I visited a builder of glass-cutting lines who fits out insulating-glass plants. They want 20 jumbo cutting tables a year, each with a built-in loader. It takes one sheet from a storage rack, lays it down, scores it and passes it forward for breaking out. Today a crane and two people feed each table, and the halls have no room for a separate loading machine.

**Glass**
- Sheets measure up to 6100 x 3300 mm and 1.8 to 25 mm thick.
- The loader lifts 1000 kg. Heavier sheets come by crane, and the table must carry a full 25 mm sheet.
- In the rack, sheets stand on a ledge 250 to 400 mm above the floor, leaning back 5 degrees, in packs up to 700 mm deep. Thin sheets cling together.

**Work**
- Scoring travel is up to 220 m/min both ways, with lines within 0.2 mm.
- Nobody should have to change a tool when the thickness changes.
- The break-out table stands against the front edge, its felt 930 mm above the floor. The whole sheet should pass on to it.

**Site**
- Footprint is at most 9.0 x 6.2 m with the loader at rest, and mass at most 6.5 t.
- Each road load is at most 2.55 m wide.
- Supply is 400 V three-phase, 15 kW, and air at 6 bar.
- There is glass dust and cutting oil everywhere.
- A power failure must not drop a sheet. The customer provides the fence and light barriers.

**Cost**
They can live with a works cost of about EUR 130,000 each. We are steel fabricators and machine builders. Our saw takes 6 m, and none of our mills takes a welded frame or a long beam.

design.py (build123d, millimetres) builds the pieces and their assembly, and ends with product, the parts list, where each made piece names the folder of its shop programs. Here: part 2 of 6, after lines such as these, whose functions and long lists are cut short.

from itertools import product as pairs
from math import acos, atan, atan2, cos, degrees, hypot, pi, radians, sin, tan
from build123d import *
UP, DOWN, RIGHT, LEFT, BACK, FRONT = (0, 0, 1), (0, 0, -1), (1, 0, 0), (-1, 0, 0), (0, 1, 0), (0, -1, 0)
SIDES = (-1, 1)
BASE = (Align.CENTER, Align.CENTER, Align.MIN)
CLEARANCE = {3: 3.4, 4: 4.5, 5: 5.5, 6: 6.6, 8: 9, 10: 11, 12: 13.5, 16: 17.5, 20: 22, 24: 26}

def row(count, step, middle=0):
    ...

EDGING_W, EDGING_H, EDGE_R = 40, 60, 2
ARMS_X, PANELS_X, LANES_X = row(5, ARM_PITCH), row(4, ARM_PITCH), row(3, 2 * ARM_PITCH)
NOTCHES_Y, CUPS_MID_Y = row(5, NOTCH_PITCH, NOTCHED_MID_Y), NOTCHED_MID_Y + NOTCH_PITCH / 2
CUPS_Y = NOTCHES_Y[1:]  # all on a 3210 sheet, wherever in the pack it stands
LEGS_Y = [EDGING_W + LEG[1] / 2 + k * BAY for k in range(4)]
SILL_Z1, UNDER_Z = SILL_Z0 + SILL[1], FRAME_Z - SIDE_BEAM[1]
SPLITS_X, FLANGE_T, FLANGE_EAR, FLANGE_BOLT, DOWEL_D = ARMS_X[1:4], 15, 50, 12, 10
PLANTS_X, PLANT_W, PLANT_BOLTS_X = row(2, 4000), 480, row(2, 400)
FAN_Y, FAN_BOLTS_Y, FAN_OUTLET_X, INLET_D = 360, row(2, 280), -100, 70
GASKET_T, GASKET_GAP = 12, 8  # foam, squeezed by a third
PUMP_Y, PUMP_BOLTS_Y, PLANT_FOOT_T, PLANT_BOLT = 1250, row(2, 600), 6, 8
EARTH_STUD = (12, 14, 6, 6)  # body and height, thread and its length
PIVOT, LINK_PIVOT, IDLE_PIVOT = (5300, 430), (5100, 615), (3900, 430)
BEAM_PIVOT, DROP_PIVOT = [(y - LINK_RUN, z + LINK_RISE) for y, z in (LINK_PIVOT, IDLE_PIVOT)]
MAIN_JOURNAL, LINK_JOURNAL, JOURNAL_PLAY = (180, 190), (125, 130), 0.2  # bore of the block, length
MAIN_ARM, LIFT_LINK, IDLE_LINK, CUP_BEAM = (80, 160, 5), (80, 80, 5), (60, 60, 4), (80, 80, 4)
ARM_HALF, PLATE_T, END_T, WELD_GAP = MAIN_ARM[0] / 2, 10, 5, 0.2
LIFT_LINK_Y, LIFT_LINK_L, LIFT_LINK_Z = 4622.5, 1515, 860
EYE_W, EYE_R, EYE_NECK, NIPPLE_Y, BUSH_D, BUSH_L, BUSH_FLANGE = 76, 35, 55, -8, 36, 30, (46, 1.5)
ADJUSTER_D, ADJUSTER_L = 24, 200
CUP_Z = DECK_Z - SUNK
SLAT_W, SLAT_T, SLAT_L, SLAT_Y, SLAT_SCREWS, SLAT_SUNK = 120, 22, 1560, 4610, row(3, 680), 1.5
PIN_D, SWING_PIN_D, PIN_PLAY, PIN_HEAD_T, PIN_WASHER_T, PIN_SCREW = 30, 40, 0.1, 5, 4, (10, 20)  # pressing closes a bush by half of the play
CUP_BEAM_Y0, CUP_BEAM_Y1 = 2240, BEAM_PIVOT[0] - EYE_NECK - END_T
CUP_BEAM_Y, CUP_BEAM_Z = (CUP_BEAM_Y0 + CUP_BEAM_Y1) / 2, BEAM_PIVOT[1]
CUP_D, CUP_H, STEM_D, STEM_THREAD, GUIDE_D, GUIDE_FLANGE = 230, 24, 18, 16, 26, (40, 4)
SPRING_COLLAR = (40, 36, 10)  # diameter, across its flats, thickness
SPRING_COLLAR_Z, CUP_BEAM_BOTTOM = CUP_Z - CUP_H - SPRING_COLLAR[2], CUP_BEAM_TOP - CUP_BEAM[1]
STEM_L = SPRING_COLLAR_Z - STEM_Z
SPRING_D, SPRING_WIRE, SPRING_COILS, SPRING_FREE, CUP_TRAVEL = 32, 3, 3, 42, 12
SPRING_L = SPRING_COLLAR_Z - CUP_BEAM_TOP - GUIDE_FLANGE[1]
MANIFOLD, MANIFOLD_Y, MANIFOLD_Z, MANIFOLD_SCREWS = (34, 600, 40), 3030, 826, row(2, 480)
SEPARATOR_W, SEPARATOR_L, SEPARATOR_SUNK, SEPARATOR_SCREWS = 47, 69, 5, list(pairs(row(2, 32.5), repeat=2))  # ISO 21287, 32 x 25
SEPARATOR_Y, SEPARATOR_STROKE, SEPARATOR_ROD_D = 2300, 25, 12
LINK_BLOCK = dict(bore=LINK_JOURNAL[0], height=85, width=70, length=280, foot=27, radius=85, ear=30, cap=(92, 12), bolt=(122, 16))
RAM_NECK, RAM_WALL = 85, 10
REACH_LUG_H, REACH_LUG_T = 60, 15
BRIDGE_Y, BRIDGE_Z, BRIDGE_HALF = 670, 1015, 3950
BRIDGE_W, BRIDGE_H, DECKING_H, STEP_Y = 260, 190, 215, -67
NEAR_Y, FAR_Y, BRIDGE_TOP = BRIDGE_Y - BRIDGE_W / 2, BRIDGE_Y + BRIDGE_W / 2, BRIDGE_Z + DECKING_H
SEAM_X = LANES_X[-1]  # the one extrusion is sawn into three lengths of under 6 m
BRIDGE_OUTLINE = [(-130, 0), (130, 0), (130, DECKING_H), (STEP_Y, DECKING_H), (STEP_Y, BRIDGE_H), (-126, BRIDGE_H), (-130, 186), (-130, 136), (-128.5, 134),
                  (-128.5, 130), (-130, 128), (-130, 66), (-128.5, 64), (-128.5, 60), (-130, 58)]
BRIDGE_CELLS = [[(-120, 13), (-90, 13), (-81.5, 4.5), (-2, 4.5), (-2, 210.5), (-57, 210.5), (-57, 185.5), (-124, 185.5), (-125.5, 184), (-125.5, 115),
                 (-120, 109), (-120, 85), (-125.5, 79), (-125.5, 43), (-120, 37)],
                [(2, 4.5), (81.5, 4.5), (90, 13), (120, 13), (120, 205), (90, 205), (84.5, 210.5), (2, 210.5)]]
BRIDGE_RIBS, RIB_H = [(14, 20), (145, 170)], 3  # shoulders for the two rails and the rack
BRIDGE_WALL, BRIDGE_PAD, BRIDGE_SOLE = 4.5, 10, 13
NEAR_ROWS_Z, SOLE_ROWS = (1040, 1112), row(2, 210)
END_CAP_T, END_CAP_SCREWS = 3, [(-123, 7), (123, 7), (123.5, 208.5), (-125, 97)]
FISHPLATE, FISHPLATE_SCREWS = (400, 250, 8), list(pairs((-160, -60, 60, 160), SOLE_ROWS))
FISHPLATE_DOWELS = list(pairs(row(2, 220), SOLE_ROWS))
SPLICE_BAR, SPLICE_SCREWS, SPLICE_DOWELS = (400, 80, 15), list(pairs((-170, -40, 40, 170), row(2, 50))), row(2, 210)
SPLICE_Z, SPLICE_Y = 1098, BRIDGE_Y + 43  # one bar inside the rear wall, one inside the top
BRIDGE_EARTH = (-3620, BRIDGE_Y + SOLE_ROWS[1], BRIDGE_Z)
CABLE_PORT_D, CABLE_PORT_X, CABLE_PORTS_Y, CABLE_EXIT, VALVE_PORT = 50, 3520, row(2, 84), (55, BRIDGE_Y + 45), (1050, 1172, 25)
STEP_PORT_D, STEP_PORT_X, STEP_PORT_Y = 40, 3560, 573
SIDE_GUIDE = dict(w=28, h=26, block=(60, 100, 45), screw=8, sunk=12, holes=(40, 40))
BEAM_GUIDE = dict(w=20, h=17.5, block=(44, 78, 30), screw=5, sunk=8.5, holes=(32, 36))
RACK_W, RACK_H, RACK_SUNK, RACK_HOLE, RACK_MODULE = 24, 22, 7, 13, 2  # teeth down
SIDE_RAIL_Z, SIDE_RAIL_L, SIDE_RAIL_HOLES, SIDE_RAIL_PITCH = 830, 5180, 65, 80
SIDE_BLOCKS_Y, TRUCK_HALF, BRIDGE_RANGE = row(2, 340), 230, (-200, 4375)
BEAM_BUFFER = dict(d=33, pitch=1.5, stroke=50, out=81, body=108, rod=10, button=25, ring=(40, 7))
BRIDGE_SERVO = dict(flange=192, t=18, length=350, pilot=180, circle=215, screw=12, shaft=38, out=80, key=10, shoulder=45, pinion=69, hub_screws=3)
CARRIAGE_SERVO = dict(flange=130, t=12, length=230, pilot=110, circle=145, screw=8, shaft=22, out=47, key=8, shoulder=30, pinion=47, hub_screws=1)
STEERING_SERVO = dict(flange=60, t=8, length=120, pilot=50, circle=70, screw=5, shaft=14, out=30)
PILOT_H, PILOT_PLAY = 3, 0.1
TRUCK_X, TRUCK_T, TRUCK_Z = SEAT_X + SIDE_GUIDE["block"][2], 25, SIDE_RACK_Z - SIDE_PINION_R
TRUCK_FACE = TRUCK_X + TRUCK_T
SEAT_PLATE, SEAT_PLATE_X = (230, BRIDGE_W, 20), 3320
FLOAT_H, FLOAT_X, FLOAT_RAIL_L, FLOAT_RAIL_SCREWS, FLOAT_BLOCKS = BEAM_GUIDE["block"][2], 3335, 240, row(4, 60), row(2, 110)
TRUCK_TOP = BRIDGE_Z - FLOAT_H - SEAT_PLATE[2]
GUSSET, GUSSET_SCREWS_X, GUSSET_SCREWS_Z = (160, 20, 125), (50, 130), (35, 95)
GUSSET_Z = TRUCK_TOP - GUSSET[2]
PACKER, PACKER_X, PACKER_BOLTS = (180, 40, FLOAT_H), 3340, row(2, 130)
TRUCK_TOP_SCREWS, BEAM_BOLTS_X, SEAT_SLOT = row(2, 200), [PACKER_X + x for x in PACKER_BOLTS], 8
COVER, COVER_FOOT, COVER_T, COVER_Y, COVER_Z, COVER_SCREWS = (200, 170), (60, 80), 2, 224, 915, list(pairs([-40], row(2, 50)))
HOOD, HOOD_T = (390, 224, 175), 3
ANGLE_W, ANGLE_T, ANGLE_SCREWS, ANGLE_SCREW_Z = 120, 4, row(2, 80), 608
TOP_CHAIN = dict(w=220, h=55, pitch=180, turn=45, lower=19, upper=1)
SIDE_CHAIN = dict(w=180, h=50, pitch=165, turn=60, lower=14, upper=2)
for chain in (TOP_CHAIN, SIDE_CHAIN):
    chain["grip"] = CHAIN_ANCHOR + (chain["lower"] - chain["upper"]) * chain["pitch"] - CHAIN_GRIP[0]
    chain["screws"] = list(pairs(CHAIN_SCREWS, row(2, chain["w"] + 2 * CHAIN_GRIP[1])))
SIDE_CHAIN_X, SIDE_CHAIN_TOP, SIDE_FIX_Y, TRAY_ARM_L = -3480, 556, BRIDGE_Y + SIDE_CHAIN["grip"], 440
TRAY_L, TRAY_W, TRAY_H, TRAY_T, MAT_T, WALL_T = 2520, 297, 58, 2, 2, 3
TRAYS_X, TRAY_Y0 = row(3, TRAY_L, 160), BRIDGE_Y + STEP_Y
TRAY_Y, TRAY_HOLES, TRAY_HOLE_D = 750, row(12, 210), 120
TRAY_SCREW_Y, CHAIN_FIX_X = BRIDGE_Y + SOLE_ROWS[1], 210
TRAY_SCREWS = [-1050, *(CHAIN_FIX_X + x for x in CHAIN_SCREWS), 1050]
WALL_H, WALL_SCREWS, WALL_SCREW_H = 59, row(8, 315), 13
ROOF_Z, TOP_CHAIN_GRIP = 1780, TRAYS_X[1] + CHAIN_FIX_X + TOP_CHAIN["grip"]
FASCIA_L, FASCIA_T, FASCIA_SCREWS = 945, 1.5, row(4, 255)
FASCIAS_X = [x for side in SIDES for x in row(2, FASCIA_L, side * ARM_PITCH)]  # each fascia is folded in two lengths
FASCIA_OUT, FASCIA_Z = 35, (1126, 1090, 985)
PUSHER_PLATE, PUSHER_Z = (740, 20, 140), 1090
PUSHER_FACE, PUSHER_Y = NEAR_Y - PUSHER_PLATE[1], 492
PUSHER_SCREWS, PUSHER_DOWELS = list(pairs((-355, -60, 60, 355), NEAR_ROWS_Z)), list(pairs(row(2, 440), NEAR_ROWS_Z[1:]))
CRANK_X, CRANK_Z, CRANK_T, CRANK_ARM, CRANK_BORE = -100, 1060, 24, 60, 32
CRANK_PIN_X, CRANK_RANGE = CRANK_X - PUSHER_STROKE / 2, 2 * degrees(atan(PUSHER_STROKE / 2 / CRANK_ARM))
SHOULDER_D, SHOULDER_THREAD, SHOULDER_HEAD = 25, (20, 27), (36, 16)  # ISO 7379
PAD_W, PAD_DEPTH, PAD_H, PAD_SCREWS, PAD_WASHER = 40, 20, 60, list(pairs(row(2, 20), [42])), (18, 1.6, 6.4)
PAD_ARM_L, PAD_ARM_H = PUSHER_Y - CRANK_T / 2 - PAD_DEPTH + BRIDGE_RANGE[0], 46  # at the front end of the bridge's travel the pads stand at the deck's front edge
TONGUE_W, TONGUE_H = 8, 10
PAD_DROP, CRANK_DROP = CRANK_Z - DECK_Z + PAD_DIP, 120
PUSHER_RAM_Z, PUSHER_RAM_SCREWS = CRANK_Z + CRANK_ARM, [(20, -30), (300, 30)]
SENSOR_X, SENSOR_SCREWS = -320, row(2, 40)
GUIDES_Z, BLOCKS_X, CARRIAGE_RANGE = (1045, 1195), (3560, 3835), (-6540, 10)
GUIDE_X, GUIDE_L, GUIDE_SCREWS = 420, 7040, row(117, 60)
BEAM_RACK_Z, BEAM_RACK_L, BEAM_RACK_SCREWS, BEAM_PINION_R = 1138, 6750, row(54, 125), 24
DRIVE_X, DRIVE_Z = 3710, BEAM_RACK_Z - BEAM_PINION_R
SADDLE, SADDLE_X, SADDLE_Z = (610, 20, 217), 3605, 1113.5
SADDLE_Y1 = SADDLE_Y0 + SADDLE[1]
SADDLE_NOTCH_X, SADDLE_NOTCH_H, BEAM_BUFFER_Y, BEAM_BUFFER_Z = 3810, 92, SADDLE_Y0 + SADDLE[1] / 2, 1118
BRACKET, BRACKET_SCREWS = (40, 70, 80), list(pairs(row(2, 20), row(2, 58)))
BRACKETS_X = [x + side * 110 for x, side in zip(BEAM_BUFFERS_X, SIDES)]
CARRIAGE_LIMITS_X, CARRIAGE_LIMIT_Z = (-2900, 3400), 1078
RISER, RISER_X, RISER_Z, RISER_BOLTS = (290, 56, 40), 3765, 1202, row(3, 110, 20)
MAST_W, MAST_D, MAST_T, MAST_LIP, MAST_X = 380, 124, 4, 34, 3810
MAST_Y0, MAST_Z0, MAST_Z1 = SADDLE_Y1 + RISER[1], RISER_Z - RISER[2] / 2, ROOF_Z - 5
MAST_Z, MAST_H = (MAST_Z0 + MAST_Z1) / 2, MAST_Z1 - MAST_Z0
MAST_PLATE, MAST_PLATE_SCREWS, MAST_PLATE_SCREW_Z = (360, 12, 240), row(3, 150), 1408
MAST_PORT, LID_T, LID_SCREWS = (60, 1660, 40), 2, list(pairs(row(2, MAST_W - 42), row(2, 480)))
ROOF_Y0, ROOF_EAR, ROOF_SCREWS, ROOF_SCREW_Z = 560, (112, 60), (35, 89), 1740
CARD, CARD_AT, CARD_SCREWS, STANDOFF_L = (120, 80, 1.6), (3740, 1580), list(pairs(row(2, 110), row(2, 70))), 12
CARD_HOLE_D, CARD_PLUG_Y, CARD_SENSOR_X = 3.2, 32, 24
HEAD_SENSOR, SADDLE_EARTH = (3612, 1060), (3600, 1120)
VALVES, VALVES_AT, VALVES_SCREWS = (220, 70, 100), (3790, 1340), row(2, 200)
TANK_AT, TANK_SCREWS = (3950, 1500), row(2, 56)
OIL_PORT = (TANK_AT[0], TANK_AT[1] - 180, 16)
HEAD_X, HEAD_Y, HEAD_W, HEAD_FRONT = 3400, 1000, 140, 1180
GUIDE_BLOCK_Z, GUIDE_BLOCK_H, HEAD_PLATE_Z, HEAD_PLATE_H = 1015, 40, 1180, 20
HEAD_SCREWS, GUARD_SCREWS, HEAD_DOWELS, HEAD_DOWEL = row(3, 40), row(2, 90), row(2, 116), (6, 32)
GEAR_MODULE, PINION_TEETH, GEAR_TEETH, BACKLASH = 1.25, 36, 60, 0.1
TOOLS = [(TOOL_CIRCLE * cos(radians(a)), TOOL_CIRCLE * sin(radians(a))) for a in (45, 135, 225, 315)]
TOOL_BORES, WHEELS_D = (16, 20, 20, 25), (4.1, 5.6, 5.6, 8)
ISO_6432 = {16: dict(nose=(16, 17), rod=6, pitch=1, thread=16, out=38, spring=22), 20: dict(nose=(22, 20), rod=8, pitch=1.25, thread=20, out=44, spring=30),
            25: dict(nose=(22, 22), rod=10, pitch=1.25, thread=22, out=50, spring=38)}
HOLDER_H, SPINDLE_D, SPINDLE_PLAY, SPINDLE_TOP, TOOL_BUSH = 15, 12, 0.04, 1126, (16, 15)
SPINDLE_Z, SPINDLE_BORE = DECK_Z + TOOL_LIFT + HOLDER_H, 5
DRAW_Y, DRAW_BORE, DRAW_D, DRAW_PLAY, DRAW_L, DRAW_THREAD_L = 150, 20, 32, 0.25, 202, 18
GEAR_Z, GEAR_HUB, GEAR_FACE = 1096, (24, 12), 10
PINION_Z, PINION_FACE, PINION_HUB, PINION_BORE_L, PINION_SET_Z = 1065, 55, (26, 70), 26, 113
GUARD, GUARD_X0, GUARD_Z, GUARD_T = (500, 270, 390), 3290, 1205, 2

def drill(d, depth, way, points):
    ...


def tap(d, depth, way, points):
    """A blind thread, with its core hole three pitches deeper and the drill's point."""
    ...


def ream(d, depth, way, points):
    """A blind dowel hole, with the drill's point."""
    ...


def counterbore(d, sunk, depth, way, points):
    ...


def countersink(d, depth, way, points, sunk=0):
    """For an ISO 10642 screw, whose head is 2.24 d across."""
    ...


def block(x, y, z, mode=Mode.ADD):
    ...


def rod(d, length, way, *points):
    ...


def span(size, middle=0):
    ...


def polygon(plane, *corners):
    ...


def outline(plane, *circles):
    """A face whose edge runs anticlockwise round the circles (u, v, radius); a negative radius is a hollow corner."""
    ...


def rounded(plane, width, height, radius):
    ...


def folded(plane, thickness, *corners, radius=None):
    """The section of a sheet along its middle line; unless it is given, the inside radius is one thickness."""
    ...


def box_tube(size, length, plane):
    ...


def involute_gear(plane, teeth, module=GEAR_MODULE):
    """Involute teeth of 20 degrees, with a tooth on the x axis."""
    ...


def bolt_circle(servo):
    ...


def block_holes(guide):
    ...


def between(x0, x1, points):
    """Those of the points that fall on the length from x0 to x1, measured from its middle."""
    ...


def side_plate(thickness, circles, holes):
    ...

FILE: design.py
def make_link_cheek():
    top = LIFT_LINK_Z - LINK_PIVOT[1]
    return side_plate(PLATE_T, [(0, 0, 85), (190, top + 15, 13), (-200, top + 15, 13), (-200, top - 25, 13)], [(0, 0, LINK_JOURNAL[0])])


def make_link_tip():
    top = LIFT_LINK_Z - BEAM_PIVOT[1]
    return side_plate(PLATE_T, [(0, 0, 45), (250, top - 15, 13), (250, top + 15, 13), (70, top + 15, 13)], [(0, 0, PIN_D)])


def make_drop_lug():
    top = CUP_BEAM_Z - DROP_PIVOT[1]
    return side_plate(PLATE_T, [(0, 0, 45), (105, top + 15, 13), (-105, top + 15, 13)], [(0, 0, PIN_D)])


def make_reach_lug():
    with BuildPart() as lug:
        extrude(outline(Plane.YZ, (0, 0, 35), (-65, -REACH_LUG_H, 10), (65, -REACH_LUG_H, 10)), amount=REACH_LUG_T / 2, both=True)
        block(span(REACH_LUG_T), span(200), (-100, -REACH_LUG_H), Mode.SUBTRACT)
        drill(PIN_D, REACH_LUG_T, LEFT, [(REACH_LUG_T / 2, 0, 0)])
    return lug.part


def make_lift_link():
    with BuildPart() as link:
        box_tube(LIFT_LINK, LIFT_LINK_L, Plane.XZ)
        drill(6, LIFT_LINK[2], DOWN, [(0, SLAT_Y + y - LIFT_LINK_Y, LIFT_LINK[1] / 2) for y in SLAT_SCREWS])
        drill(20, LIFT_LINK[1], DOWN, [(0, LINK_PIVOT[0] + side * LINK_BLOCK["cap"][0] - LIFT_LINK_Y, LIFT_LINK[1] / 2) for side in SIDES])  # lets a key reach the bearing cap
    return link.part


def make_slat():
    """Lies level with the cups and carries the lower half of the sheet; its screws lie deep, clear of the glass."""
    with BuildPart() as slat:
        extrude(rounded(Plane.XZ, SLAT_W, SLAT_T, EDGE_R), amount=SLAT_L / 2, both=True)
        countersink(6, SLAT_T, DOWN, [(0, y, SLAT_T / 2) for y in SLAT_SCREWS], SLAT_SUNK)
    return slat.part


def make_cup_beam():
    width, height, wall = CUP_BEAM
    with BuildPart() as beam:
        box_tube(CUP_BEAM, CUP_BEAM_Y1 - CUP_BEAM_Y0, Plane.XZ)
        drill(GUIDE_D, height, DOWN, [(0, y - CUP_BEAM_Y, height / 2) for y in CUPS_Y])
        drill(8, wall, DOWN, [(0, CUPS_MID_Y - CUP_BEAM_Y, height / 2)])
        drill(SEPARATOR_ROD_D + 2, height, DOWN, [(0, SEPARATOR_Y - CUP_BEAM_Y, height / 2)])
        drill(5, wall, UP, [(x, SEPARATOR_Y + y - CUP_BEAM_Y, -height / 2) for x, y in SEPARATOR_SCREWS])
        drill(6, wall, LEFT, [(width / 2, MANIFOLD_Y + y - CUP_BEAM_Y, MANIFOLD_Z - CUP_BEAM_Z) for y in MANIFOLD_SCREWS])
    return beam.part


def make_link_eye():
    with BuildPart() as eye:
        with BuildSketch(Plane.YZ):
            Circle(EYE_R)
            Rectangle(EYE_NECK, 2 * EYE_R, align=(Align.MAX, Align.CENTER))
        extrude(amount=EYE_W / 2, both=True)
        drill(BUSH_D, EYE_W, LEFT, [(EYE_W / 2, 0, 0)])
        chamfer(eye.edges().filter_by(GeomType.CIRCLE).filter_by(lambda edge: edge.radius < EYE_R - 1), 0.5)
        drill(6, EYE_R, DOWN, [(0, NIPPLE_Y, EYE_R)])  # grease goes in between the two bushes
    return eye.part


def flanged_bush(bore, outside, length, flange):
    """The flange stands on z = 0; the body lies below and ends in a lead-in."""
    inner, outer, rim, top = bore / 2, outside / 2, flange[0] / 2, flange[1]
    with BuildPart() as bush:
        revolve(polygon(Plane.XZ, (inner, -length), (outer - 0.5, -length), (outer, 1 - length), (outer, 0), (rim, 0), (rim, top), (inner, top)), Axis.Z)
    return bush.part


def make_eye_bush():
    return flanged_bush(PIN_D, BUSH_D + 0.06, BUSH_L, BUSH_FLANGE)


def make_cup_guide():
    """Its neck centres the spring and is the cup's lower stop."""
    bore, body, neck, rim = STEM_D / 2, (GUIDE_D - 0.1) / 2, SPRING_D / 2 - SPRING_WIRE - 0.5, GUIDE_FLANGE[0] / 2
    end, seat, top = -CUP_BEAM[1], GUIDE_FLANGE[1], GUIDE_FLANGE[1] + SPRING_L - CUP_TRAVEL
    with BuildPart() as guide:
        revolve(polygon(Plane.XZ, (bore, end), (body - 0.5, end), (body, end + 1), (body, 0), (rim, 0), (rim, seat), (neck, seat), (neck, top - 0.5), (neck - 0.5, top), (bore, top)), Axis.Z)
    return guide.part


def make_pin(d, grip):
    """The head bears at z = 0; the shank is cut 0.05 shorter than its fork measures, so that the washer grips the fork but hardly flexes it."""
    radius, head, length = (d - PIN_PLAY) / 2, d / 2 + 6, 2 * grip - 0.05
    with BuildPart() as pin:
        revolve(polygon(Plane.XZ, (0, -length), (radius - 1, -length), (radius, 2 - length), (radius, 0), (head, 0), (head, PIN_HEAD_T - 1), (head - 1, PIN_HEAD_T), (0, PIN_HEAD_T)), Axis.Z)
        tap(*PIN_SCREW, UP, [(0, 0, -length)])
    return pin.part


def make_pin_washer(d):
    with BuildPart() as washer:
        Cylinder(d / 2 + 6, PIN_WASHER_T, align=BASE)
        drill(CLEARANCE[PIN_SCREW[0]], PIN_WASHER_T, UP, [(0, 0, 0)])
    return washer.part


STEM_TOP, STEM_TAIL, STEM_BORE, STEM_RELIEF, STEM_PLAY = 30, (34, 50), 8, (13, 4), 0.08
CUP_THREAD_L = STEM_TOP - SPRING_COLLAR[2] + 1


def make_cup_stem():
    """Hollow, for the vacuum: collar and cup screw on above, the nut and the hose go below."""
    body, thread, bore = (STEM_D - STEM_PLAY) / 2, STEM_THREAD / 2, STEM_BORE / 2
    nut, tail, top = -STEM_TAIL[0], -STEM_TAIL[1], STEM_L + STEM_TOP
    neck, relief = STEM_RELIEF[0] / 2, STEM_RELIEF[1]
    with BuildPart() as stem:
        revolve(polygon(Plane.XZ, (bore, tail), (6, tail), (6, nut), (thread - 1.5, nut), (thread, nut + 1.5), (thread, -relief), (neck, -relief), (neck, 0), (body, 0), (body, STEM_L),
                        (neck, STEM_L), (neck, STEM_L + relief), (thread, STEM_L + relief), (thread, top - 1.5), (thread - 1.5, top), (bore, top)), Axis.Z)
    return stem.part


def make_spring_collar():
    """Locked against the stem's shoulder, it seats the spring; a spanner on its flats holds the stem while a cup is changed."""
    d, flats, thickness = SPRING_COLLAR
    with BuildPart() as collar:
        Cylinder(d / 2, thickness, align=BASE)
        block(span(flats), span(d), (0, thickness), Mode.INTERSECT)
        drill(STEM_THREAD, thickness, UP, [(0, 0, 0)])
    return collar.part


def make_cup_spring():
    with BuildPart() as spring:
        Cylinder(SPRING_D / 2, SPRING_L, align=BASE)
        drill(SPRING_D - 2 * SPRING_WIRE, SPRING_L, UP, [(0, 0, 0)])
    return spring.part


# ---- Bridge

def bridge_length(x0, x1):
    """A length of the bridge's extrusion, with those of its holes that fall between x0 and x1."""
    middle = (x0 + x1) / 2
    within = lambda points: between(x0, x1, [(x, y - BRIDGE_Y, z - BRIDGE_Z) for x, y, z in points])
    seams, splice_dowels = span(2 * SEAM_X), list(pairs(SPLICE_DOWELS, [0]))
    rear = lambda places: [(seam + x, FAR_Y, SPLICE_Z + z) for seam in seams for x, z in places]
    top = lambda places: [(seam + x, SPLICE_Y + y, BRIDGE_TOP) for seam in seams for x, y in places]
    holes = [
        (DOWEL_D, BRIDGE_PAD, FRONT, rear(splice_dowels)), (DOWEL_D, BRIDGE_WALL, DOWN, top(splice_dowels)),
        (DOWEL_D, BRIDGE_SOLE, UP, [(seam + x, BRIDGE_Y + y, BRIDGE_Z) for seam in seams for x, y in FISHPLATE_DOWELS]),
        (DOWEL_D, BRIDGE_PAD, BACK, [(lane + x, NEAR_Y, z) for lane in LANES_X for x, z in PUSHER_DOWELS]),
        (CLEARANCE[SHOULDER_THREAD[0]], BRIDGE_PAD, BACK, [(lane + CRANK_X, NEAR_Y, CRANK_Z) for lane in LANES_X]),
        (6, BRIDGE_PAD, BACK, [(lane + x, NEAR_Y, z) for lane in LANES_X for x, z in PUSHER_SCREWS]),
        (6, BRIDGE_PAD, BACK, [(at + x, NEAR_Y, NEAR_ROWS_Z[1]) for at in FASCIAS_X for x in FASCIA_SCREWS]),
        (5, BRIDGE_PAD, BACK, [(at + x, TRAY_Y0, BRIDGE_Z + BRIDGE_H + WALL_SCREW_H) for at in TRAYS_X for x in WALL_SCREWS]),
        (5, BRIDGE_PAD, DOWN, [(at + x, TRAY_SCREW_Y, BRIDGE_TOP) for at in TRAYS_X for x in TRAY_SCREWS]),
        (5, BRIDGE_PAD, FRONT, [(GUIDE_X + x, FAR_Y, z) for x in GUIDE_SCREWS for z in GUIDES_Z]),
        (6, BRIDGE_PAD, FRONT, [(GUIDE_X + x, FAR_Y, BEAM_RACK_Z + RACK_HOLE) for x in BEAM_RACK_SCREWS]),
        (8, BRIDGE_PAD, FRONT, [(at + x, FAR_Y, BEAM_BUFFER_Z + z) for at in BRACKETS_X for x, z in BRACKET_SCREWS]),
        (12, BRIDGE_PAD, FRONT, [(x, FAR_Y, CARRIAGE_LIMIT_Z) for x in CARRIAGE_LIMITS_X]),
        (8, BRIDGE_SOLE, UP, [(-x, BRIDGE_Y + y, BRIDGE_Z) for x in BEAM_BOLTS_X for y in SOLE_ROWS]),
        (5, BRIDGE_SOLE, UP, [(FLOAT_X + x, BRIDGE_Y + y, BRIDGE_Z) for x in FLOAT_RAIL_SCREWS for y in SOLE_ROWS]),
        (8, BRIDGE_SOLE, UP, [(seam + x, BRIDGE_Y + y, BRIDGE_Z) for seam in seams for x, y in FISHPLATE_SCREWS]),
        (EARTH_STUD[2], BRIDGE_SOLE, UP, [BRIDGE_EARTH]),
        (CABLE_PORT_D, BRIDGE_WALL, UP, [(side * CABLE_PORT_X, BRIDGE_Y + y, BRIDGE_Z) for side in SIDES for y in CABLE_PORTS_Y]),
        (CABLE_PORT_D, BRIDGE_WALL, DOWN, [(*CABLE_EXIT, BRIDGE_TOP)]),
        (STEP_PORT_D, BRIDGE_WALL, DOWN, [(side * STEP_PORT_X, STEP_PORT_Y, BRIDGE_Z + BRIDGE_H) for side in SIDES]),
        (VALVE_PORT[2], BRIDGE_WALL, BACK, [(VALVE_PORT[0], NEAR_Y, VALVE_PORT[1])]),
    ]
    with BuildPart() as beam:
        with BuildSketch(Plane.YZ):
            Polygon(*BRIDGE_OUTLINE, align=None)
            for low, high in BRIDGE_RIBS:  # seats and shoulders are ground along the spliced beam in one setting, as no mill here is so long
                with Locations((BRIDGE_W / 2, low)):
                    Rectangle(RIB_H, high - low, align=Align.MIN)
            for cell in BRIDGE_CELLS:
                Polygon(*cell, align=None, mode=Mode.SUBTRACT)
        extrude(amount=(x1 - x0) / 2, both=True)
        for d, depth, way, points in holes:
            if within(points):
                drill(d, depth, way, within(points))
        countersink(6, BRIDGE_PAD, FRONT, within(rear(SPLICE_SCREWS)))
        countersink(6, BRIDGE_WALL, DOWN, within(top(SPLICE_SCREWS)))
        for side, end in zip(SIDES, (x0, x1)):
            if abs(end) == BRIDGE_HALF:
                tap(4, 12, (-side, 0, 0), [(end - middle, y, z) for y, z in END_CAP_SCREWS])
    return beam.part


def make_bridge_middle():
    return bridge_length(-SEAM_X, SEAM_X)


def make_bridge_end(side):
    return bridge_length(*sorted((side * SEAM_X, side * BRIDGE_HALF)))


def make_bridge_cap():
    with BuildPart() as cap:
        extrude(polygon(Plane.YZ, *BRIDGE_OUTLINE[:7]), amount=END_CAP_T / 2, both=True)
        drill(CLEARANCE[4], END_CAP_T, LEFT, [(END_CAP_T / 2, y, z) for y, z in END_CAP_SCREWS])
    return cap.part


def make_fishplate():
    with BuildPart() as plate:
        extrude(rounded(Plane.XY, *FISHPLATE[:2], 10), amount=-FISHPLATE[2])
        drill(CLEARANCE[8], FISHPLATE[2], DOWN, [(x, y, 0) for x, y in FISHPLATE_SCREWS])
        drill(DOWEL_D, FISHPLATE[2], DOWN, [(x, y, 0) for x, y in FISHPLATE_DOWELS])
    return plate.part


def make_splice_bar():
    """Lies across a seam inside the beam, with its face at z = 0 against the wall."""
    length, width, thickness = SPLICE_BAR
    with BuildPart() as bar:
        block(span(length), span(width), (-thickness, 0))
        drill(6, thickness, DOWN, [(x, y, 0) for x, y in SPLICE_SCREWS])
        drill(DOWEL_D, thickness, DOWN, [(x, 0, 0) for x in SPLICE_DOWELS])
    return bar.part


TRUCK_BLOCK_SCREWS = [(y + along, SIDE_RAIL_Z - TRUCK_Z + up) for y in SIDE_BLOCKS_Y for along, up in block_holes(SIDE_GUIDE)]


def make_truck_plate():
    """Its origin is on the motor's axis, in the face that lies on the guide blocks."""
    top, outside = TRUCK_TOP - TRUCK_Z, lambda places: [(TRUCK_T, y, z) for y, z in places]
    with BuildPart() as plate:
        extrude(outline(Plane.YZ, (TRUCK_HALF - 10, top - 10, 10), (10 - TRUCK_HALF, top - 10, 10), (80 - TRUCK_HALF, 70, 80), (-55, -54, 80), (55, -54, 80), (TRUCK_HALF - 80, 70, 80)), amount=TRUCK_T)
        drill(80, TRUCK_T, LEFT, outside([(0, 0)]))
        drill(BRIDGE_SERVO["pilot"] + PILOT_PLAY, PILOT_H + 1, LEFT, outside([(0, 0)]))
        drill(BRIDGE_SERVO["screw"], TRUCK_T, LEFT, outside(bolt_circle(BRIDGE_SERVO)))
        drill(CLEARANCE[8], TRUCK_T, LEFT, outside(TRUCK_BLOCK_SCREWS + [(0, GUSSET_Z + z - TRUCK_Z) for z in GUSSET_SCREWS_Z]))
        drill(8, TRUCK_T, LEFT, outside([(y, ANGLE_SCREW_Z - TRUCK_Z) for y in ANGLE_SCREWS]))
        drill(6, TRUCK_T, LEFT, outside([(side * (COVER_Y + y), COVER_Z + z - TRUCK_Z) for side in SIDES for y, z in COVER_SCREWS]))
        tap(8, 20, DOWN, [(TRUCK_T / 2, y, top) for y in TRUCK_TOP_SCREWS])
    return plate.part


SEAT_PLATE_SCREWS = [(TRUCK_X + TRUCK_T / 2 - SEAT_PLATE_X, y) for y in TRUCK_TOP_SCREWS] + [(TRUCK_FACE + x - SEAT_PLATE_X, 0) for x in GUSSET_SCREWS_X]
SEAT_PLATE_BOLTS = [(x - SEAT_PLATE_X, y) for x in BEAM_BOLTS_X for y in SOLE_ROWS]
FLOAT_BLOCK_SCREWS = [(FLOAT_X + x + along - SEAT_PLATE_X, y + across) for x in FLOAT_BLOCKS for y in SOLE_ROWS for along, across in block_holes(BEAM_GUIDE)]

def seat_plate():
    length, width, thickness = SEAT_PLATE
    extrude(rounded(Plane.XY, length, width, 8), amount=thickness)
    counterbore(8, 9, thickness, DOWN, [(x, y, thickness) for x, y in SEAT_PLATE_SCREWS])


def make_beam_seat():
    """Its slots bring the pushers over their lanes."""
    with BuildPart() as seat:
        seat_plate()
        with BuildSketch():
            with Locations(*SEAT_PLATE_BOLTS):
                SlotCenterToCenter(SEAT_SLOT, CLEARANCE[8])
        extrude(amount=SEAT_PLATE[2], mode=Mode.SUBTRACT)
    return seat.part


def make_floating_seat():
    with BuildPart() as seat:
        seat_plate()
        drill(CLEARANCE[5], SEAT_PLATE[2], UP, [(x, y, 0) for x, y in FLOAT_BLOCK_SCREWS])
    return seat.part


def make_packer():
    with BuildPart() as packer:
        Box(*PACKER, align=BASE)
        drill(CLEARANCE[8], FLOAT_H, UP, [(x, 0, 0) for x in PACKER_BOLTS])
    return packer.part


def make_truck_cover():
    """Its origin is at the heel; the foot lies on the truck plate and the wing stands out along x."""
    (length, height), (foot, foot_height), middle, flat = COVER, COVER_FOOT, COVER_T / 2, 3 * COVER_T
    with BuildPart() as cover:
        extrude(folded(Plane.XY, COVER_T, (middle, -foot), (middle, -middle), (length / 2, -middle)), amount=foot_height / 2, both=True)
        extrude(rounded(Plane.XZ.shift_origin(((length + flat) / 2, 0, 0)), length - flat, height, 8), amount=COVER_T)
        drill(CLEARANCE[6], COVER_T, RIGHT, [(0, y, z) for y, z in COVER_SCREWS])
    return cover.part


def make_buffer_bracket():
    """Stands on the beam's rear face, at y = 0."""
    thickness, depth, height = BRACKET
    with BuildPart() as bracket:
        block(span(thickness), (0, depth), span(height))
        drill(BEAM_BUFFER["d"] + 1, thickness, LEFT, [(thickness / 2, BEAM_BUFFER_Y - FAR_Y, 0)])
        drill(CLEARANCE[8], depth, BACK, [(x, 0, z) for x, z in BRACKET_SCREWS])
    return bracket.part


def make_gusset():
    length, thickness, height = GUSSET
    with BuildPart() as gusset:
        block((0, length), span(thickness), (0, height))
        drill(60, thickness, BACK, [(length / 2 + 10, -thickness / 2, height / 2)])
        tap(8, 20, DOWN, [(x, 0, height) for x in GUSSET_SCREWS_X])
        tap(8, 20, RIGHT, [(0, 0, z) for z in GUSSET_SCREWS_Z])
        tap(6, 16, UP, [(x, 0, 0) for x in GUSSET_SCREWS_X])
    return gusset.part


def make_motor_hood():
    length, width, height = HOOD
    edge = (width - HOOD_T) / 2
    with BuildPart() as hood:
        extrude(folded(Plane.YZ.offset(2), HOOD_T, (-edge, -height), (-edge, -HOOD_T / 2), (edge, -HOOD_T / 2), (edge, -height)), amount=length)
        drill(CLEARANCE[6], HOOD_T, DOWN, [(x, 0, 0) for x in GUSSET_SCREWS_X])
    return hood.part


def make_chain_angle():
    """Carries the moving end of the side chain; its origin is at the heel."""
    reach, rise = -SIDE_CHAIN_X - TRUCK_FACE, ANGLE_SCREW_Z - SIDE_CHAIN_TOP
    with BuildPart() as angle:
        extrude(folded(Plane.XZ, ANGLE_T, (-ANGLE_T / 2, rise + 14), (-ANGLE_T / 2, ANGLE_T / 2), (-reach - SIDE_CHAIN["w"] / 2 - 30, ANGLE_T / 2)), amount=ANGLE_W / 2, both=True)
        drill(CLEARANCE[8], ANGLE_T, LEFT, [(0, y, rise) for y in ANGLE_SCREWS])
        drill(CLEARANCE[5], ANGLE_T, UP, [(x - reach, y, 0) for y, x in SIDE_CHAIN["screws"]])
    return angle.part


def make_tray_mat():
    """Keeps the chain's tray from drumming on the beam"""
    with BuildPart() as mat:
        block(span(3 * TRAY_L), (0, FAR_Y - TRAY_Y0), (0, MAT_T))
        drill(8, MAT_T, UP, [(at + x - TRAYS_X[1], TRAY_SCREW_Y - TRAY_Y0, 0) for at in TRAYS_X for x in TRAY_SCREWS])
        drill(CABLE_PORT_D, MAT_T, UP, [(CABLE_EXIT[0] - TRAYS_X[1], CABLE_EXIT[1] - TRAY_Y0, 0)])
    return mat.part


def make_chain_tray():
    edge = TRAY_W - TRAY_T / 2
    with BuildPart() as tray:
        extrude(folded(Plane.YZ, TRAY_T, (0, TRAY_T / 2), (edge, TRAY_T / 2), (edge, TRAY_H)), amount=TRAY_L / 2, both=True)
        drill(TRAY_HOLE_D, TRAY_T, UP, [(x, TRAY_Y - TRAY_Y0, 0) for x in TRAY_HOLES])
        drill(CLEARANCE[5], TRAY_T, UP, [(x, TRAY_SCREW_Y - TRAY_Y0, 0) for x in TRAY_SCREWS])
    return tray.part


def make_tray_wall():
    with BuildPart() as wall:
        block(span(TRAY_L), (-WALL_T, 0), (0, WALL_H))
        drill(CLEARANCE[5], WALL_T, FRONT, [(x, 0, WALL_SCREW_H) for x in WALL_SCREWS])
    return wall.part


def make_fascia():
    top, step, bottom = [z - NEAR_ROWS_Z[1] for z in FASCIA_Z]
    back = -FASCIA_T / 2
    with BuildPart() as fascia:
        extrude(folded(Plane.YZ, FASCIA_T, (back, top), (back, step), (-FASCIA_OUT, step), (-FASCIA_OUT, bottom)), amount=FASCIA_L / 2, both=True)
        drill(CLEARANCE[6], FASCIA_T, FRONT, [(x, 0, 0) for x in FASCIA_SCREWS])
        with BuildSketch(Plane.XZ.offset(FASCIA_OUT)):
            with Locations(*[(x, (step + bottom) / 2) for x in row(13, 70)]):
                SlotOverall(60, 6, rotation=90)
        extrude(amount=FASCIA_T, both=True, mode=Mode.SUBTRACT)
    return fascia.part


def make_pusher_plate():
    """Also the front fishplate over a seam of the beam."""
    length, thickness, height = PUSHER_PLATE
    front = lambda places: [(x, -thickness, z - PUSHER_Z) for x, z in places]
    with BuildPart() as plate:
        extrude(rounded(Plane.XZ, length, height, 10), amount=thickness)
        counterbore(6, 6.5, thickness, BACK, front(PUSHER_SCREWS))
        drill(SHOULDER_THREAD[0], thickness, BACK, front([(CRANK_X, CRANK_Z)]))
        drill(DOWEL_D, thickness, BACK, front(PUSHER_DOWELS))
        drill(5, thickness, BACK, front([(x, PUSHER_RAM_Z + z) for x, z in PUSHER_RAM_SCREWS] + [(SENSOR_X + x, PUSHER_Z) for x in SENSOR_SCREWS]))
    return plate.part


def make_crank():
    """Drawn with the pad down; the cylinder's pin runs in the fork."""
    lean = radians(CRANK_RANGE / 2)
    along = lambda r: (r * sin(lean), r * cos(lean))
    heel, toe = span(PAD_W - 24, -CRANK_X)
    with BuildPart() as crank:
        extrude(outline(Plane.XZ, (0, 0, 26), (heel, 12 - CRANK_DROP, 12), (toe, 12 - CRANK_DROP, 12), (toe, 44 - CRANK_DROP, 12), (44, 24, -16), (*along(CRANK_ARM + 2), 13)),
                amount=CRANK_T / 2, both=True)
        with BuildSketch(Plane.XZ):
            SlotCenterPoint(along(CRANK_ARM + 15), along(CRANK_ARM - 2), 8.1)
        extrude(amount=CRANK_T, both=True, mode=Mode.SUBTRACT)
        drill(CRANK_BORE, CRANK_T, BACK, [(0, -CRANK_T / 2, 0)])
        drill(CLEARANCE[6], CRANK_T, BACK, [(x - CRANK_X, -CRANK_T / 2, z - PAD_DROP) for x, z in PAD_SCREWS])
    return crank.part


def make_pad_arm():
    """Holds the pad out in front of the crank. Its origin is level with the tip of the pad's tongue, in the crank's front."""
    with BuildPart() as arm:
        block(span(PAD_W), (-PAD_ARM_L, 0), (PAD_H - PAD_ARM_H, PAD_H))
        tap(6, 18, FRONT, [(x, 0, z) for x, z in PAD_SCREWS])
        tap(6, 18, BACK, [(x, -PAD_ARM_L, z) for x, z in PAD_SCREWS])
    return arm.part


def make_pusher_pad():
    """The glass presses it against its arm. Its origin is at the tip of the tongue, in its back."""
    half, tongue = PAD_W / 2, TONGUE_W / 2
    side = [(tongue - 1, 1, 1), (tongue + 4, TONGUE_H - 3, -3), (half - 12, TONGUE_H + 14, 12), (half - 16, PAD_H - 16, 16)]
    with BuildPart() as pad:
        extrude(outline(Plane.XZ, *side, *[(-x, z, r) for x, z, r in side[::-1]]), amount=PAD_DEPTH, dir=FRONT)
        drill(CLEARANCE[6], PAD_DEPTH, FRONT, [(x, 0, z) for x, z in PAD_SCREWS])
    return pad.part


CRANK_GAP = PUSHER_FACE - PUSHER_Y - CRANK_T / 2


def make_crank_bush():
    return flanged_bush(SHOULDER_D, CRANK_BORE + 0.05, CRANK_T, (44, CRANK_GAP - 0.2))


# ---- Carriage and head

SADDLE_BLOCK_SCREWS = [(x + along, z + up) for x in BLOCKS_X for z in GUIDES_Z for along, up in block_holes(BEAM_GUIDE)]
HEAD_ROWS_Z = (GUIDE_BLOCK_Z + GUIDE_BLOCK_H / 2, HEAD_PLATE_Z + HEAD_PLATE_H / 2)


def make_saddle():
    length, thickness, height = SADDLE
    outside = lambda places: [(x - SADDLE_X, thickness, z - SADDLE_Z) for x, z in places]
    notch = Plane.XZ.shift_origin((SADDLE_NOTCH_X - SADDLE_X + length / 2, 0, BEAM_BUFFER_Z - SADDLE_Z))
    with BuildPart() as saddle:
        extrude(rounded(Plane.XZ, length, height, 8), amount=-thickness)
        extrude(rounded(notch, length, SADDLE_NOTCH_H, 8), amount=-thickness, mode=Mode.SUBTRACT)
        drill(60, thickness, FRONT, outside([(DRIVE_X, DRIVE_Z)]))
        drill(CARRIAGE_SERVO["pilot"] + PILOT_PLAY, PILOT_H + 1, FRONT, outside([(DRIVE_X, DRIVE_Z)]))
        counterbore(5, 6, thickness, FRONT, outside(SADDLE_BLOCK_SCREWS))
        drill(8, thickness, FRONT, outside([(DRIVE_X + x, DRIVE_Z + z) for x, z in bolt_circle(CARRIAGE_SERVO)] + [(RISER_X + x, RISER_Z) for x in RISER_BOLTS]))
        drill(CLEARANCE[8], thickness, FRONT, outside([(HEAD_X + x, z) for x in HEAD_SCREWS for z in HEAD_ROWS_Z]))
        drill(HEAD_DOWEL[0], thickness, FRONT, outside([(HEAD_X + x, z) for x in HEAD_DOWELS for z in HEAD_ROWS_Z]))
        drill(5, thickness, FRONT, outside([(HEAD_SENSOR[0] + x, HEAD_SENSOR[1]) for x in SENSOR_SCREWS]))
        drill(EARTH_STUD[2], thickness, FRONT, outside([SADDLE_EARTH]))
    return saddle.part


def make_riser():
    length, depth, height = RISER
    with BuildPart() as riser:
        Box(length, depth, height)
        drill(CLEARANCE[8], depth, FRONT, [(x, depth / 2, 0) for x in RISER_BOLTS])
    return riser.part


def make_mast():
    """A lipped channel that houses the remote card and the valves; its origin is in the middle of its back."""
    edge, near, far = (MAST_W - MAST_T) / 2, MAST_T / 2, MAST_D - MAST_T / 2
    back = lambda places: [(x - MAST_X, 0, z - MAST_Z) for x, z in places]
    lip = MAST_W / 2 - MAST_LIP
    with BuildPart() as mast:
        extrude(folded(Plane.XY, MAST_T, (-lip, far), (-edge, far), (-edge, near), (edge, near), (edge, far), (lip, far)), amount=MAST_H / 2, both=True)
        drill(CLEARANCE[8], MAST_T, BACK, back([(RISER_X + x, RISER_Z) for x in RISER_BOLTS]))
        drill(4.2, MAST_T, BACK, back([(CARD_AT[0] + x, CARD_AT[1] + z) for x, z in CARD_SCREWS]))
        drill(5, MAST_T, BACK, back([(TANK_AT[0] + x, TANK_AT[1]) for x in TANK_SCREWS]))
        drill(CLEARANCE[5], MAST_T, BACK, back([(MAST_X + x, MAST_PLATE_SCREW_Z) for x in MAST_PLATE_SCREWS]))
        drill(OIL_PORT[2], MAST_T, BACK, back([OIL_PORT[:2]]))
        drill(5, MAST_T, FRONT, [(x, MAST_D, z) for x, z in LID_SCREWS])
        for side in SIDES:
            drill(5, MAST_T, (-side, 0, 0), [(side * MAST_W / 2, y, ROOF_SCREW_Z - MAST_Z) for y in ROOF_SCREWS])
        drill(MAST_PORT[2], MAST_T, RIGHT, [(-MAST_W / 2, MAST_PORT[0], MAST_PORT[1] - MAST_Z)])
    return mast.part


def make_mast_plate():
    """Stiffens the mast's foot against the bridge's braking, and carries the valves; its origin is in the middle of its lower edge."""
    width, thickness, height = MAST_PLATE
    back = lambda places: [(x - MAST_X, 0, z - MAST_Z0) for x, z in places]
    with BuildPart() as plate:
        extrude(rounded(Plane.XZ.shift_origin((0, 0, height / 2)), width, height, 8), amount=-thickness)
        drill(CLEARANCE[8], thickness, BACK, back([(RISER_X + x, RISER_Z) for x in RISER_BOLTS]))
        drill(5, thickness, BACK, back([(VALVES_AT[0] + x, VALVES_AT[1]) for x in VALVES_SCREWS] + [(MAST_X + x, MAST_PLATE_SCREW_Z) for x in MAST_PLATE_SCREWS]))
        drill(OIL_PORT[2] + 8, thickness, BACK, back([OIL_PORT[:2]]))
    return plate.part


def make_mast_lid():
    with BuildPart() as lid:
        extrude(rounded(Plane.XZ, MAST_W - 2 * MAST_T, MAST_H, 5), amount=-LID_T)
        drill(CLEARANCE[5], LID_T, BACK, [(x, 0, z) for x, z in LID_SCREWS])
    return lid.part


def make_roof():
    """Carries the moving end of the top chain; its origin is over the mast's back."""
    edge, middle, near = (MAST_W + MAST_T) / 2, MAST_T / 2, ROOF_Y0 - MAST_Y0 + MAST_T / 2
    ear, drop = ROOF_EAR
    with BuildPart() as roof:
        extrude(folded(Plane.YZ, MAST_T, (near, -30), (near, middle), (MAST_D + 8, middle)), amount=MAST_W / 2 - 2 * MAST_T, both=True)
        extrude(folded(Plane.XZ.offset(-MAST_D / 2), MAST_T, (-edge, -drop), (-edge, middle), (edge, middle), (edge, -drop)), amount=ear / 2, both=True)
        drill(CLEARANCE[5], MAST_T, UP, [(TOP_CHAIN_GRIP - MAST_X + x, TRAY_Y - MAST_Y0 + y, 0) for x, y in TOP_CHAIN["screws"]])
        for side in SIDES:
            drill(CLEARANCE[5], MAST_T, (side, 0, 0), [(side * MAST_W / 2, y, ROOF_SCREW_Z - ROOF_Z) for y in ROOF_SCREWS])
    return roof.part


def head_slab(height):
    """The outline, edge threads and dowel holes that guide block and head plate share, about the middle of the head."""
    back, front = SADDLE_Y1 - HEAD_Y, HEAD_FRONT - HEAD_Y
    block(span(HEAD_W), (back, front), (0, height))
    tap(8, 24, BACK, [(x, back, height / 2) for x in HEAD_SCREWS])
    ream(HEAD_DOWEL[0], HEAD_DOWEL[1] - SADDLE[1] + 2, BACK, [(x, back, height / 2) for x in HEAD_DOWELS])
    tap(5, 12, FRONT, [(x, front, height / 2) for x in GUARD_SCREWS])
    drill(60, height, UP, [(0, back + 65, 0)])


def make_guide_block():
    with BuildPart() as guide:
        head_slab(GUIDE_BLOCK_H)
        drill(TOOL_BUSH[0], GUIDE_BLOCK_H, UP, [(x, y, 0) for x, y in TOOLS])
        drill(DRAW_D, GUIDE_BLOCK_H, UP, [(0, DRAW_Y, 0)])
    return guide.part


def make_draw_finger():
    """Dips into the middle slot behind a sheet that the loader has laid down, and draws it forward to the pushers."""
    with BuildPart() as finger:
        Cylinder((DRAW_D - DRAW_PLAY) / 2, DRAW_L, align=BASE)  # ground rod of 1 1/4 inch
        chamfer(finger.edges().filter_by(GeomType.CIRCLE), 0.5)
        tap(ISO_6432[DRAW_BORE]["rod"], DRAW_THREAD_L, DOWN, [(0, 0, DRAW_L)])
    return finger.part


STEERING_SCREWS = [(STEERING_SERVO["circle"] / 2 * x, STEERING_SERVO["circle"] / 2 * y) for x, y in ((1, 0), (0, 1), (-1, 0), (0, -1))]


def make_head_plate():
    with BuildPart() as plate:
        head_slab(HEAD_PLATE_H)
        drill(STEERING_SERVO["pilot"], HEAD_PLATE_H, UP, [(0, 0, 0)])
        drill(STEERING_SERVO["screw"], HEAD_PLATE_H, UP, [(x, y, 0) for x, y in STEERING_SCREWS])
        for (x, y), bore in zip([*TOOLS, (0, DRAW_Y)], [*TOOL_BORES, DRAW_BORE]):
            drill(ISO_6432[bore]["nose"][0], HEAD_PLATE_H, UP, [(x, y, 0)])  # M16 x 1.5 and M22 x 1.5, the noses of ISO 6432 cylinders
    return plate.part


def make_head_guard():
    length, wing, height = GUARD
    middle = GUARD_T / 2
    with BuildPart() as guard:
        extrude(folded(Plane.XY, GUARD_T, (middle, -wing), (middle, middle), (length, middle)), amount=height / 2, both=True)
        fillet([edge for edge in guard.edges() if abs(edge.length - GUARD_T) < 0.01 and (edge.center().X > length - 1 or edge.center().Y < 1 - wing)], 40)
        drill(CLEARANCE[5], GUARD_T, BACK, [(HEAD_X + x - GUARD_X0, 0, z - GUARD_Z) for x in GUARD_SCREWS for z in HEAD_ROWS_Z])
    return guard.part


def make_tool_bush():
    """Bonded in over a mandrel, so that both bushes of a tool stay in line and keep their bore."""
    outside, length = TOOL_BUSH
    with BuildPart() as bush:
        Cylinder((outside - 0.04) / 2, length, align=BASE)
        chamfer(bush.edges().filter_by(GeomType.CIRCLE).sort_by(Axis.Z)[0], 0.5)
        drill(SPINDLE_D, length, UP, [(0, 0, 0)])
    return bush.part


SPINDLE_L, GEAR_PIN_Z, HOLDER_SHANK, HOLDER_RELIEF, HOLDER_FLAT = SPINDLE_TOP - SPINDLE_Z, GEAR_Z + GEAR_HUB[1] / 2, (6, 12), (5.7, 13.3), 2.5


def make_spindle():
    """Hollow: the cutting oil runs down it, past the gear's pin, into the wheel holder."""
    with BuildPart() as spindle:
        Cylinder((SPINDLE_D - SPINDLE_PLAY) / 2, SPINDLE_L, align=BASE)
        chamfer(spindle.edges().filter_by(GeomType.CIRCLE), 0.5)
        drill(SPINDLE_BORE, SPINDLE_L, UP, [(0, 0, 0)])
        tap(8, 14, DOWN, [(0, 0, SPINDLE_L)])
        drill(*HOLDER_SHANK, UP, [(0, 0, 0)])
        drill(*HOLDER_RELIEF, UP, [(0, 0, 0)])
        drill(3, SPINDLE_D, LEFT, [(SPINDLE_D / 2, 0, GEAR_PIN_Z - SPINDLE_Z)])
        drill(4, SPINDLE_D / 2, LEFT, [(SPINDLE_D / 2, 0, HOLDER_SHANK[1] / 2)])
    return spindle.part


def make_steering_gear():
    hub, height = GEAR_HUB
    with BuildPart() as gear:
        Cylinder(hub / 2, height, align=BASE)
        extrude(involute_gear(Plane.XY.offset(height), GEAR_TEETH), amount=GEAR_FACE)
        drill(SPINDLE_D, height + GEAR_FACE, UP, [(0, 0, 0)])
        drill(3, hub, LEFT, [(hub / 2, 0, height / 2)])
    return gear.part


def make_steering_pinion():
    """Long enough for the gears to slide on it through the tools' stroke."""
    hub, height = PINION_HUB
    with BuildPart() as pinion:
        extrude(involute_gear(Plane.XY, PINION_TEETH), amount=PINION_FACE)
        rod(hub, height, UP, (0, 0, PINION_FACE))
        drill(STEERING_SERVO["shaft"], PINION_BORE_L, DOWN, [(0, 0, PINION_FACE + height)])
        drill(5, hub / 2, LEFT, [(hub / 2, 0, PINION_SET_Z)])
    return pinion.part


def make_remote_card():
    with BuildPart() as card:
        Box(*CARD, align=BASE)
        drill(CARD_HOLE_D, CARD[2], UP, [(x, y, 0) for x, y in CARD_SCREWS])
    return card.part



HEADS = {  # standard: size: head diameter or width across flats, head height
    "ISO4762": {4: (7, 4), 5: (8.5, 5), 6: (10, 6), 8: (13, 8), 10: (16, 10), 12: (18, 12), 16: (24, 16)},
    "ISO7380": {4: (7.6, 2.2), 5: (9.5, 2.75), 6: (10.5, 3.3), 8: (14, 4.4)},
    "ISO7045": {3: (5.6, 2.4)},
    "ISO4017": {8: (13, 5.3), 10: (16, 6.4), 12: (18, 7.5), 20: (30, 12.5)},
    "ISO10642": {6: (13.44, 3.72)},
}


def hexagon(across, height, z=0, mode=Mode.ADD):
    with BuildSketch(Plane.XY.offset(z)) as sketch:
        RegularPolygon(across / 2, 6, major_radius=False)
    extrude(sketch.sketch, amount=height, mode=mode)


def make_screw(standard, d, length):
    across, height = HEADS[standard][d]
    r, rim = d / 2, across / 2
    head = {"ISO4762": [(r, 0), (rim, 0), (rim, 0.9 * height), (0.9 * rim, height), (0, height)],
            "ISO4017": [(r, 0), (0, 0)],
            "ISO10642": [(r, -height), (rim, 0), (0, 0)]}.get(standard, [(r, 0), (rim, 0), (rim, 0.15 * height), (0.85 * rim, 0.5 * height), (0.45 * rim, height), (0, height)])
    with BuildPart() as screw:
        revolve(polygon(Plane.XZ, (0, -length), (r, -length), *head), Axis.Z)
        if standard == "ISO4017":
            hexagon(across, height)
        else:
            hexagon((0.75 if standard == "ISO4762" else 0.6) * d, -0.55 * height, head[-1][1], Mode.SUBTRACT)
    return screw.part


def make_nut(d, across, height, collar=0):
    with BuildPart() as nut:
        hexagon(across, height)
        if collar:
            rod(0.9 * across, collar, UP, (0, 0, height))
        drill(d, height + collar, UP, [(0, 0, 0)])
    return nut.part


def make_set_screw(d, length):
    with BuildPart() as screw:
        rod(d, length, DOWN, (0, 0, 0))
        chamfer(screw.edges().filter_by(GeomType.CIRCLE).sort_by(Axis.Z)[0], 0.12 * d)
        hexagon(d / 2, -0.4 * length, mode=Mode.SUBTRACT)
    return screw.part


def make_round(d, length, bore=0):
    """Pin, standoff, washer, lock ring or glide pad."""
    with BuildPart() as part:
        Cylinder(d / 2, length, align=BASE)
        if bore:
            drill(bore, length, UP, [(0, 0, 0)])
    return part.part


def make_dowel(d, length):
    """m6, for holes reamed H7."""
    return make_round(d + 0.01, length)


def make_studded(d, height, stud, length, nose=None, bore=0):
    """A rest, switch or fitting that stands on z = 0 and is screwed in by its stud."""
    with BuildPart() as part:
        Cylinder(d / 2, height, align=BASE)
        chamfer(part.edges().filter_by(GeomType.CIRCLE).sort_by(Axis.Z)[-1], 0.08 * d)
        rod(stud, length, DOWN, (0, 0, 0))
        if nose:
            rod(*nose, UP, (0, 0, height))
        if bore:
            drill(bore, length + height, DOWN, [(0, 0, height)])
    return part.part


def make_shock_absorber(size):
    """The button's face is at z = 0, with the plunger out; the threaded body lies above."""
    with BuildPart() as absorber:
        rod(size["button"], 12, UP, (0, 0, 0))
        rod(size["rod"], size["out"], UP, (0, 0, 0))
        rod(size["d"], size["body"], UP, (0, 0, size["out"]))
    return absorber.part


def make_link_adjuster():
    with BuildPart() as adjuster:
        Cylinder(ADJUSTER_D / 2, ADJUSTER_L + 2 * PLATE_T)
        for height, z in ((12, -63), (100, -50), (12, 51)):
            hexagon(36, height, z)
    return adjuster.part


FOOT_H = 150


def make_foot():
    with BuildPart() as foot:
        revolve(polygon(Plane.XZ, (0, 0), (60, 0), (60, 8), (22, 26), (12, 26), (12, FOOT_H), (0, FOOT_H)), Axis.Z)
        hexagon(30, 16, 26)
    return foot.part


def make_block_base(size):
    """The bore runs along x through the origin; the foot stands below."""
    width, (cap_at, cap_bolt), (foot_at, foot_bolt) = span(size["width"]), size["cap"], size["bolt"]
    sole = -size["height"]
    with BuildPart() as base:
        block(width, span(size["length"]), (sole, sole + size["foot"]))
        block(width, span(2 * cap_at + 2.5 * cap_bolt), (sole, 0))
        drill(size["bore"], size["width"], RIGHT, [(width[0], 0, 0)])
        drill(cap_bolt, 2.5 * cap_bolt, DOWN, [(0, side * cap_at, 0) for side in SIDES])
        drill(CLEARANCE[foot_bolt], size["foot"], UP, [(0, side * foot_at, sole) for side in SIDES])
    return base.part


def make_block_cap(size):
    width, (cap_at, cap_bolt) = span(size["width"]), size["cap"]
    with BuildPart() as cap:
        rod(2 * size["radius"], size["width"], RIGHT, (width[0], 0, 0))
        split(bisect_by=Plane.XY)
        block(width, span(2 * cap_at + 2.5 * cap_bolt), (0, size["ear"]))
        rod(10, 14, UP, (0, 0, size["radius"] - 2))  # grease nipple
        drill(size["bore"], size["width"], RIGHT, [(width[0], 0, 0)])
        drill(CLEARANCE[cap_bolt], size["ear"], UP, [(0, side * cap_at, 0) for side in SIDES])
    return cap.part


def ram_eye(ram, way):
    rod(2.2 * ram["pin"], ram["eye"], RIGHT, (-ram["eye"] / 2, 0, 0))
    block(span(ram["eye"]), (0, way * RAM_NECK), span(1.5 * ram["pin"]))
    drill(ram["pin"], ram["eye"], RIGHT, [(-ram["eye"] / 2, 0, 0)])


def ram_room(ram):
    """Where the barrel's bore starts and ends, from its eye."""
    return RAM_NECK + 25, ram["closed"] - RAM_NECK - 65


def make_ram_barrel(ram):
    """The eye is at the origin; the cylinder points along +y."""
    outside, (start, end) = ram["bore"] + 2 * RAM_WALL, ram_room(ram)
    with BuildPart() as barrel:
        ram_eye(ram, 1)
        rod(outside, end + 60 - RAM_NECK, BACK, (0, RAM_NECK, 0))
        block(span(50), (start, start + 90), (0, outside / 2 + 35))  # load-holding valves
        drill(ram["bore"], end - start, BACK, [(0, start, 0)])
        drill(ram["rod"] + 0.1, 60, BACK, [(0, end, 0)])
    return barrel.part


def make_ram_rod(ram):
    start, end = ram_room(ram)
    with BuildPart() as piston_rod:
        ram_eye(ram, -1)
        rod(ram["rod"], ram["closed"] - start - RAM_NECK, FRONT, (0, -RAM_NECK, 0))
        rod(ram["bore"] - 0.1, end - start - ram["stroke"], BACK, (0, start - ram["closed"], 0))
    return piston_rod.part


def make_cup(d, height, thread, depth):
    with BuildPart() as cup:
        revolve(polygon(Plane.XZ, (0, 0), (0.4 * d, 0), (0.42 * d, 0.4 * height), (d / 2, height - 1), (d / 2, height), (0.47 * d, height), (0.38 * d, height - 3), (0, height - 3)), Axis.Z)
        drill(thread, depth, UP, [(0, 0, 0)])
        drill(thread / 2, height, UP, [(0, 0, 0)])
    return cup.part


def make_manifold():
    width, length, height = MANIFOLD
    with BuildPart() as manifold:
        block((0, width), span(length), span(height))
        rod(22, 30, DOWN, *[(width / 2, y, -height / 2) for y in row(5, 90)])
        counterbore(6, 7, width, LEFT, [(width, y, 0) for y in MANIFOLD_SCREWS])
    return manifold.part


SEPARATOR_CUP, SEPARATOR_STUD, SEPARATOR_END, SEPARATOR_TAIL = (110, 22), (10, 12), 16, 20
SEPARATOR_ROD = CUP_Z - SEPARATOR_CUP[1] - CUP_BEAM_BOTTOM


def make_separator_barrel():
    """Hangs under z = 0 by four screws along its corners."""
    with BuildPart() as barrel:
        extrude(rounded(Plane.XY, SEPARATOR_W, SEPARATOR_W, 5), amount=-SEPARATOR_L)
        drill(32, SEPARATOR_L - 2 * SEPARATOR_END, DOWN, [(0, 0, -SEPARATOR_END)])
        drill(SEPARATOR_ROD_D + 0.1, SEPARATOR_L, DOWN, [(0, 0, 0)])
        counterbore(5, SEPARATOR_SUNK, SEPARATOR_L, UP, [(x, y, -SEPARATOR_L) for x, y in SEPARATOR_SCREWS])
    return barrel.part


def make_separator_rod():
    """Runs through both ends of the barrel, and brings the vacuum up from the hose on its tail."""
    tail = SEPARATOR_L + SEPARATOR_TAIL
    with BuildPart() as piston_rod:
        rod(31.9, SEPARATOR_L - 2 * SEPARATOR_END - SEPARATOR_STROKE, DOWN, (0, 0, -SEPARATOR_END))
        rod(SEPARATOR_ROD_D, tail + SEPARATOR_ROD, UP, (0, 0, -tail))
        rod(*SEPARATOR_STUD, UP, (0, 0, SEPARATOR_ROD))
        drill(4.5, tail + SEPARATOR_ROD + SEPARATOR_STUD[1], UP, [(0, 0, -tail)])
    return piston_rod.part


def plant_foot(length, bolts):
    extrude(rounded(Plane.XY, PLANT_W, length, 15), amount=PLANT_FOOT_T)
    drill(CLEARANCE[PLANT_BOLT], PLANT_FOOT_T, UP, [(x, y, 0) for x in PLANT_BOLTS_X for y in bolts])


def make_fan():
    mouth, axis = LEGS_Y[0] - FAN_Y, (-40, 205)
    top = UNDER_Z - GASKET_GAP - SILL_Z1
    with BuildPart() as fan:
        plant_foot(360, FAN_BOLTS_Y)
        rod(390, 110, RIGHT, (FAN_OUTLET_X - 55, *axis))
        extrude(polygon(Plane.YZ.offset(FAN_OUTLET_X), (mouth - 45, top), (mouth - 45, top - 60), (-215, 120), (-100, 200), (mouth + 45, top - 60), (mouth + 45, top)), amount=55, both=True)
        rod(170, 220, RIGHT, (FAN_OUTLET_X + 55, *axis))
        block((-20, 140), span(130, axis[0]), (0, axis[1]))
        block((20, 110), span(90, axis[0]), (axis[1], axis[1] + 125))  # terminal box
        drill(130, 60, RIGHT, [(FAN_OUTLET_X - 55, *axis)])
        drill(INLET_D, 55, DOWN, [(FAN_OUTLET_X, mouth, top)])
    return fan.part


def make_power_pack():
    with BuildPart() as pack:
        plant_foot(680, PUMP_BOLTS_Y)
        extrude(rounded(Plane.XY, PLANT_W - 20, 540, 20), amount=200)
        rod(200, 360, BACK, (-90, -250, 305))
        block(span(140, -90), (-200, 60), (200, 305))
        rod(130, 130, BACK, (-90, 110, 305))
        block((70, 190), (0, 250), (200, 330))  # valve stack
        rod(70, 70, UP, (130, -160, 200))  # filler
    return pack.part


def make_vacuum_unit():
    with BuildPart() as unit:
        plant_foot(680, PUMP_BOLTS_Y)
        rod(260, 540, BACK, (-100, -270, 145))  # tank
        block(span(160, -100), span(400), (0, 60))
        block((50, 230), (-20, 270), (0, 250))  # pump
        rod(170, 250, FRONT, (140, -20, 120))
        rod(110, 110, UP, (140, 150, 250))  # filter
    return unit.part
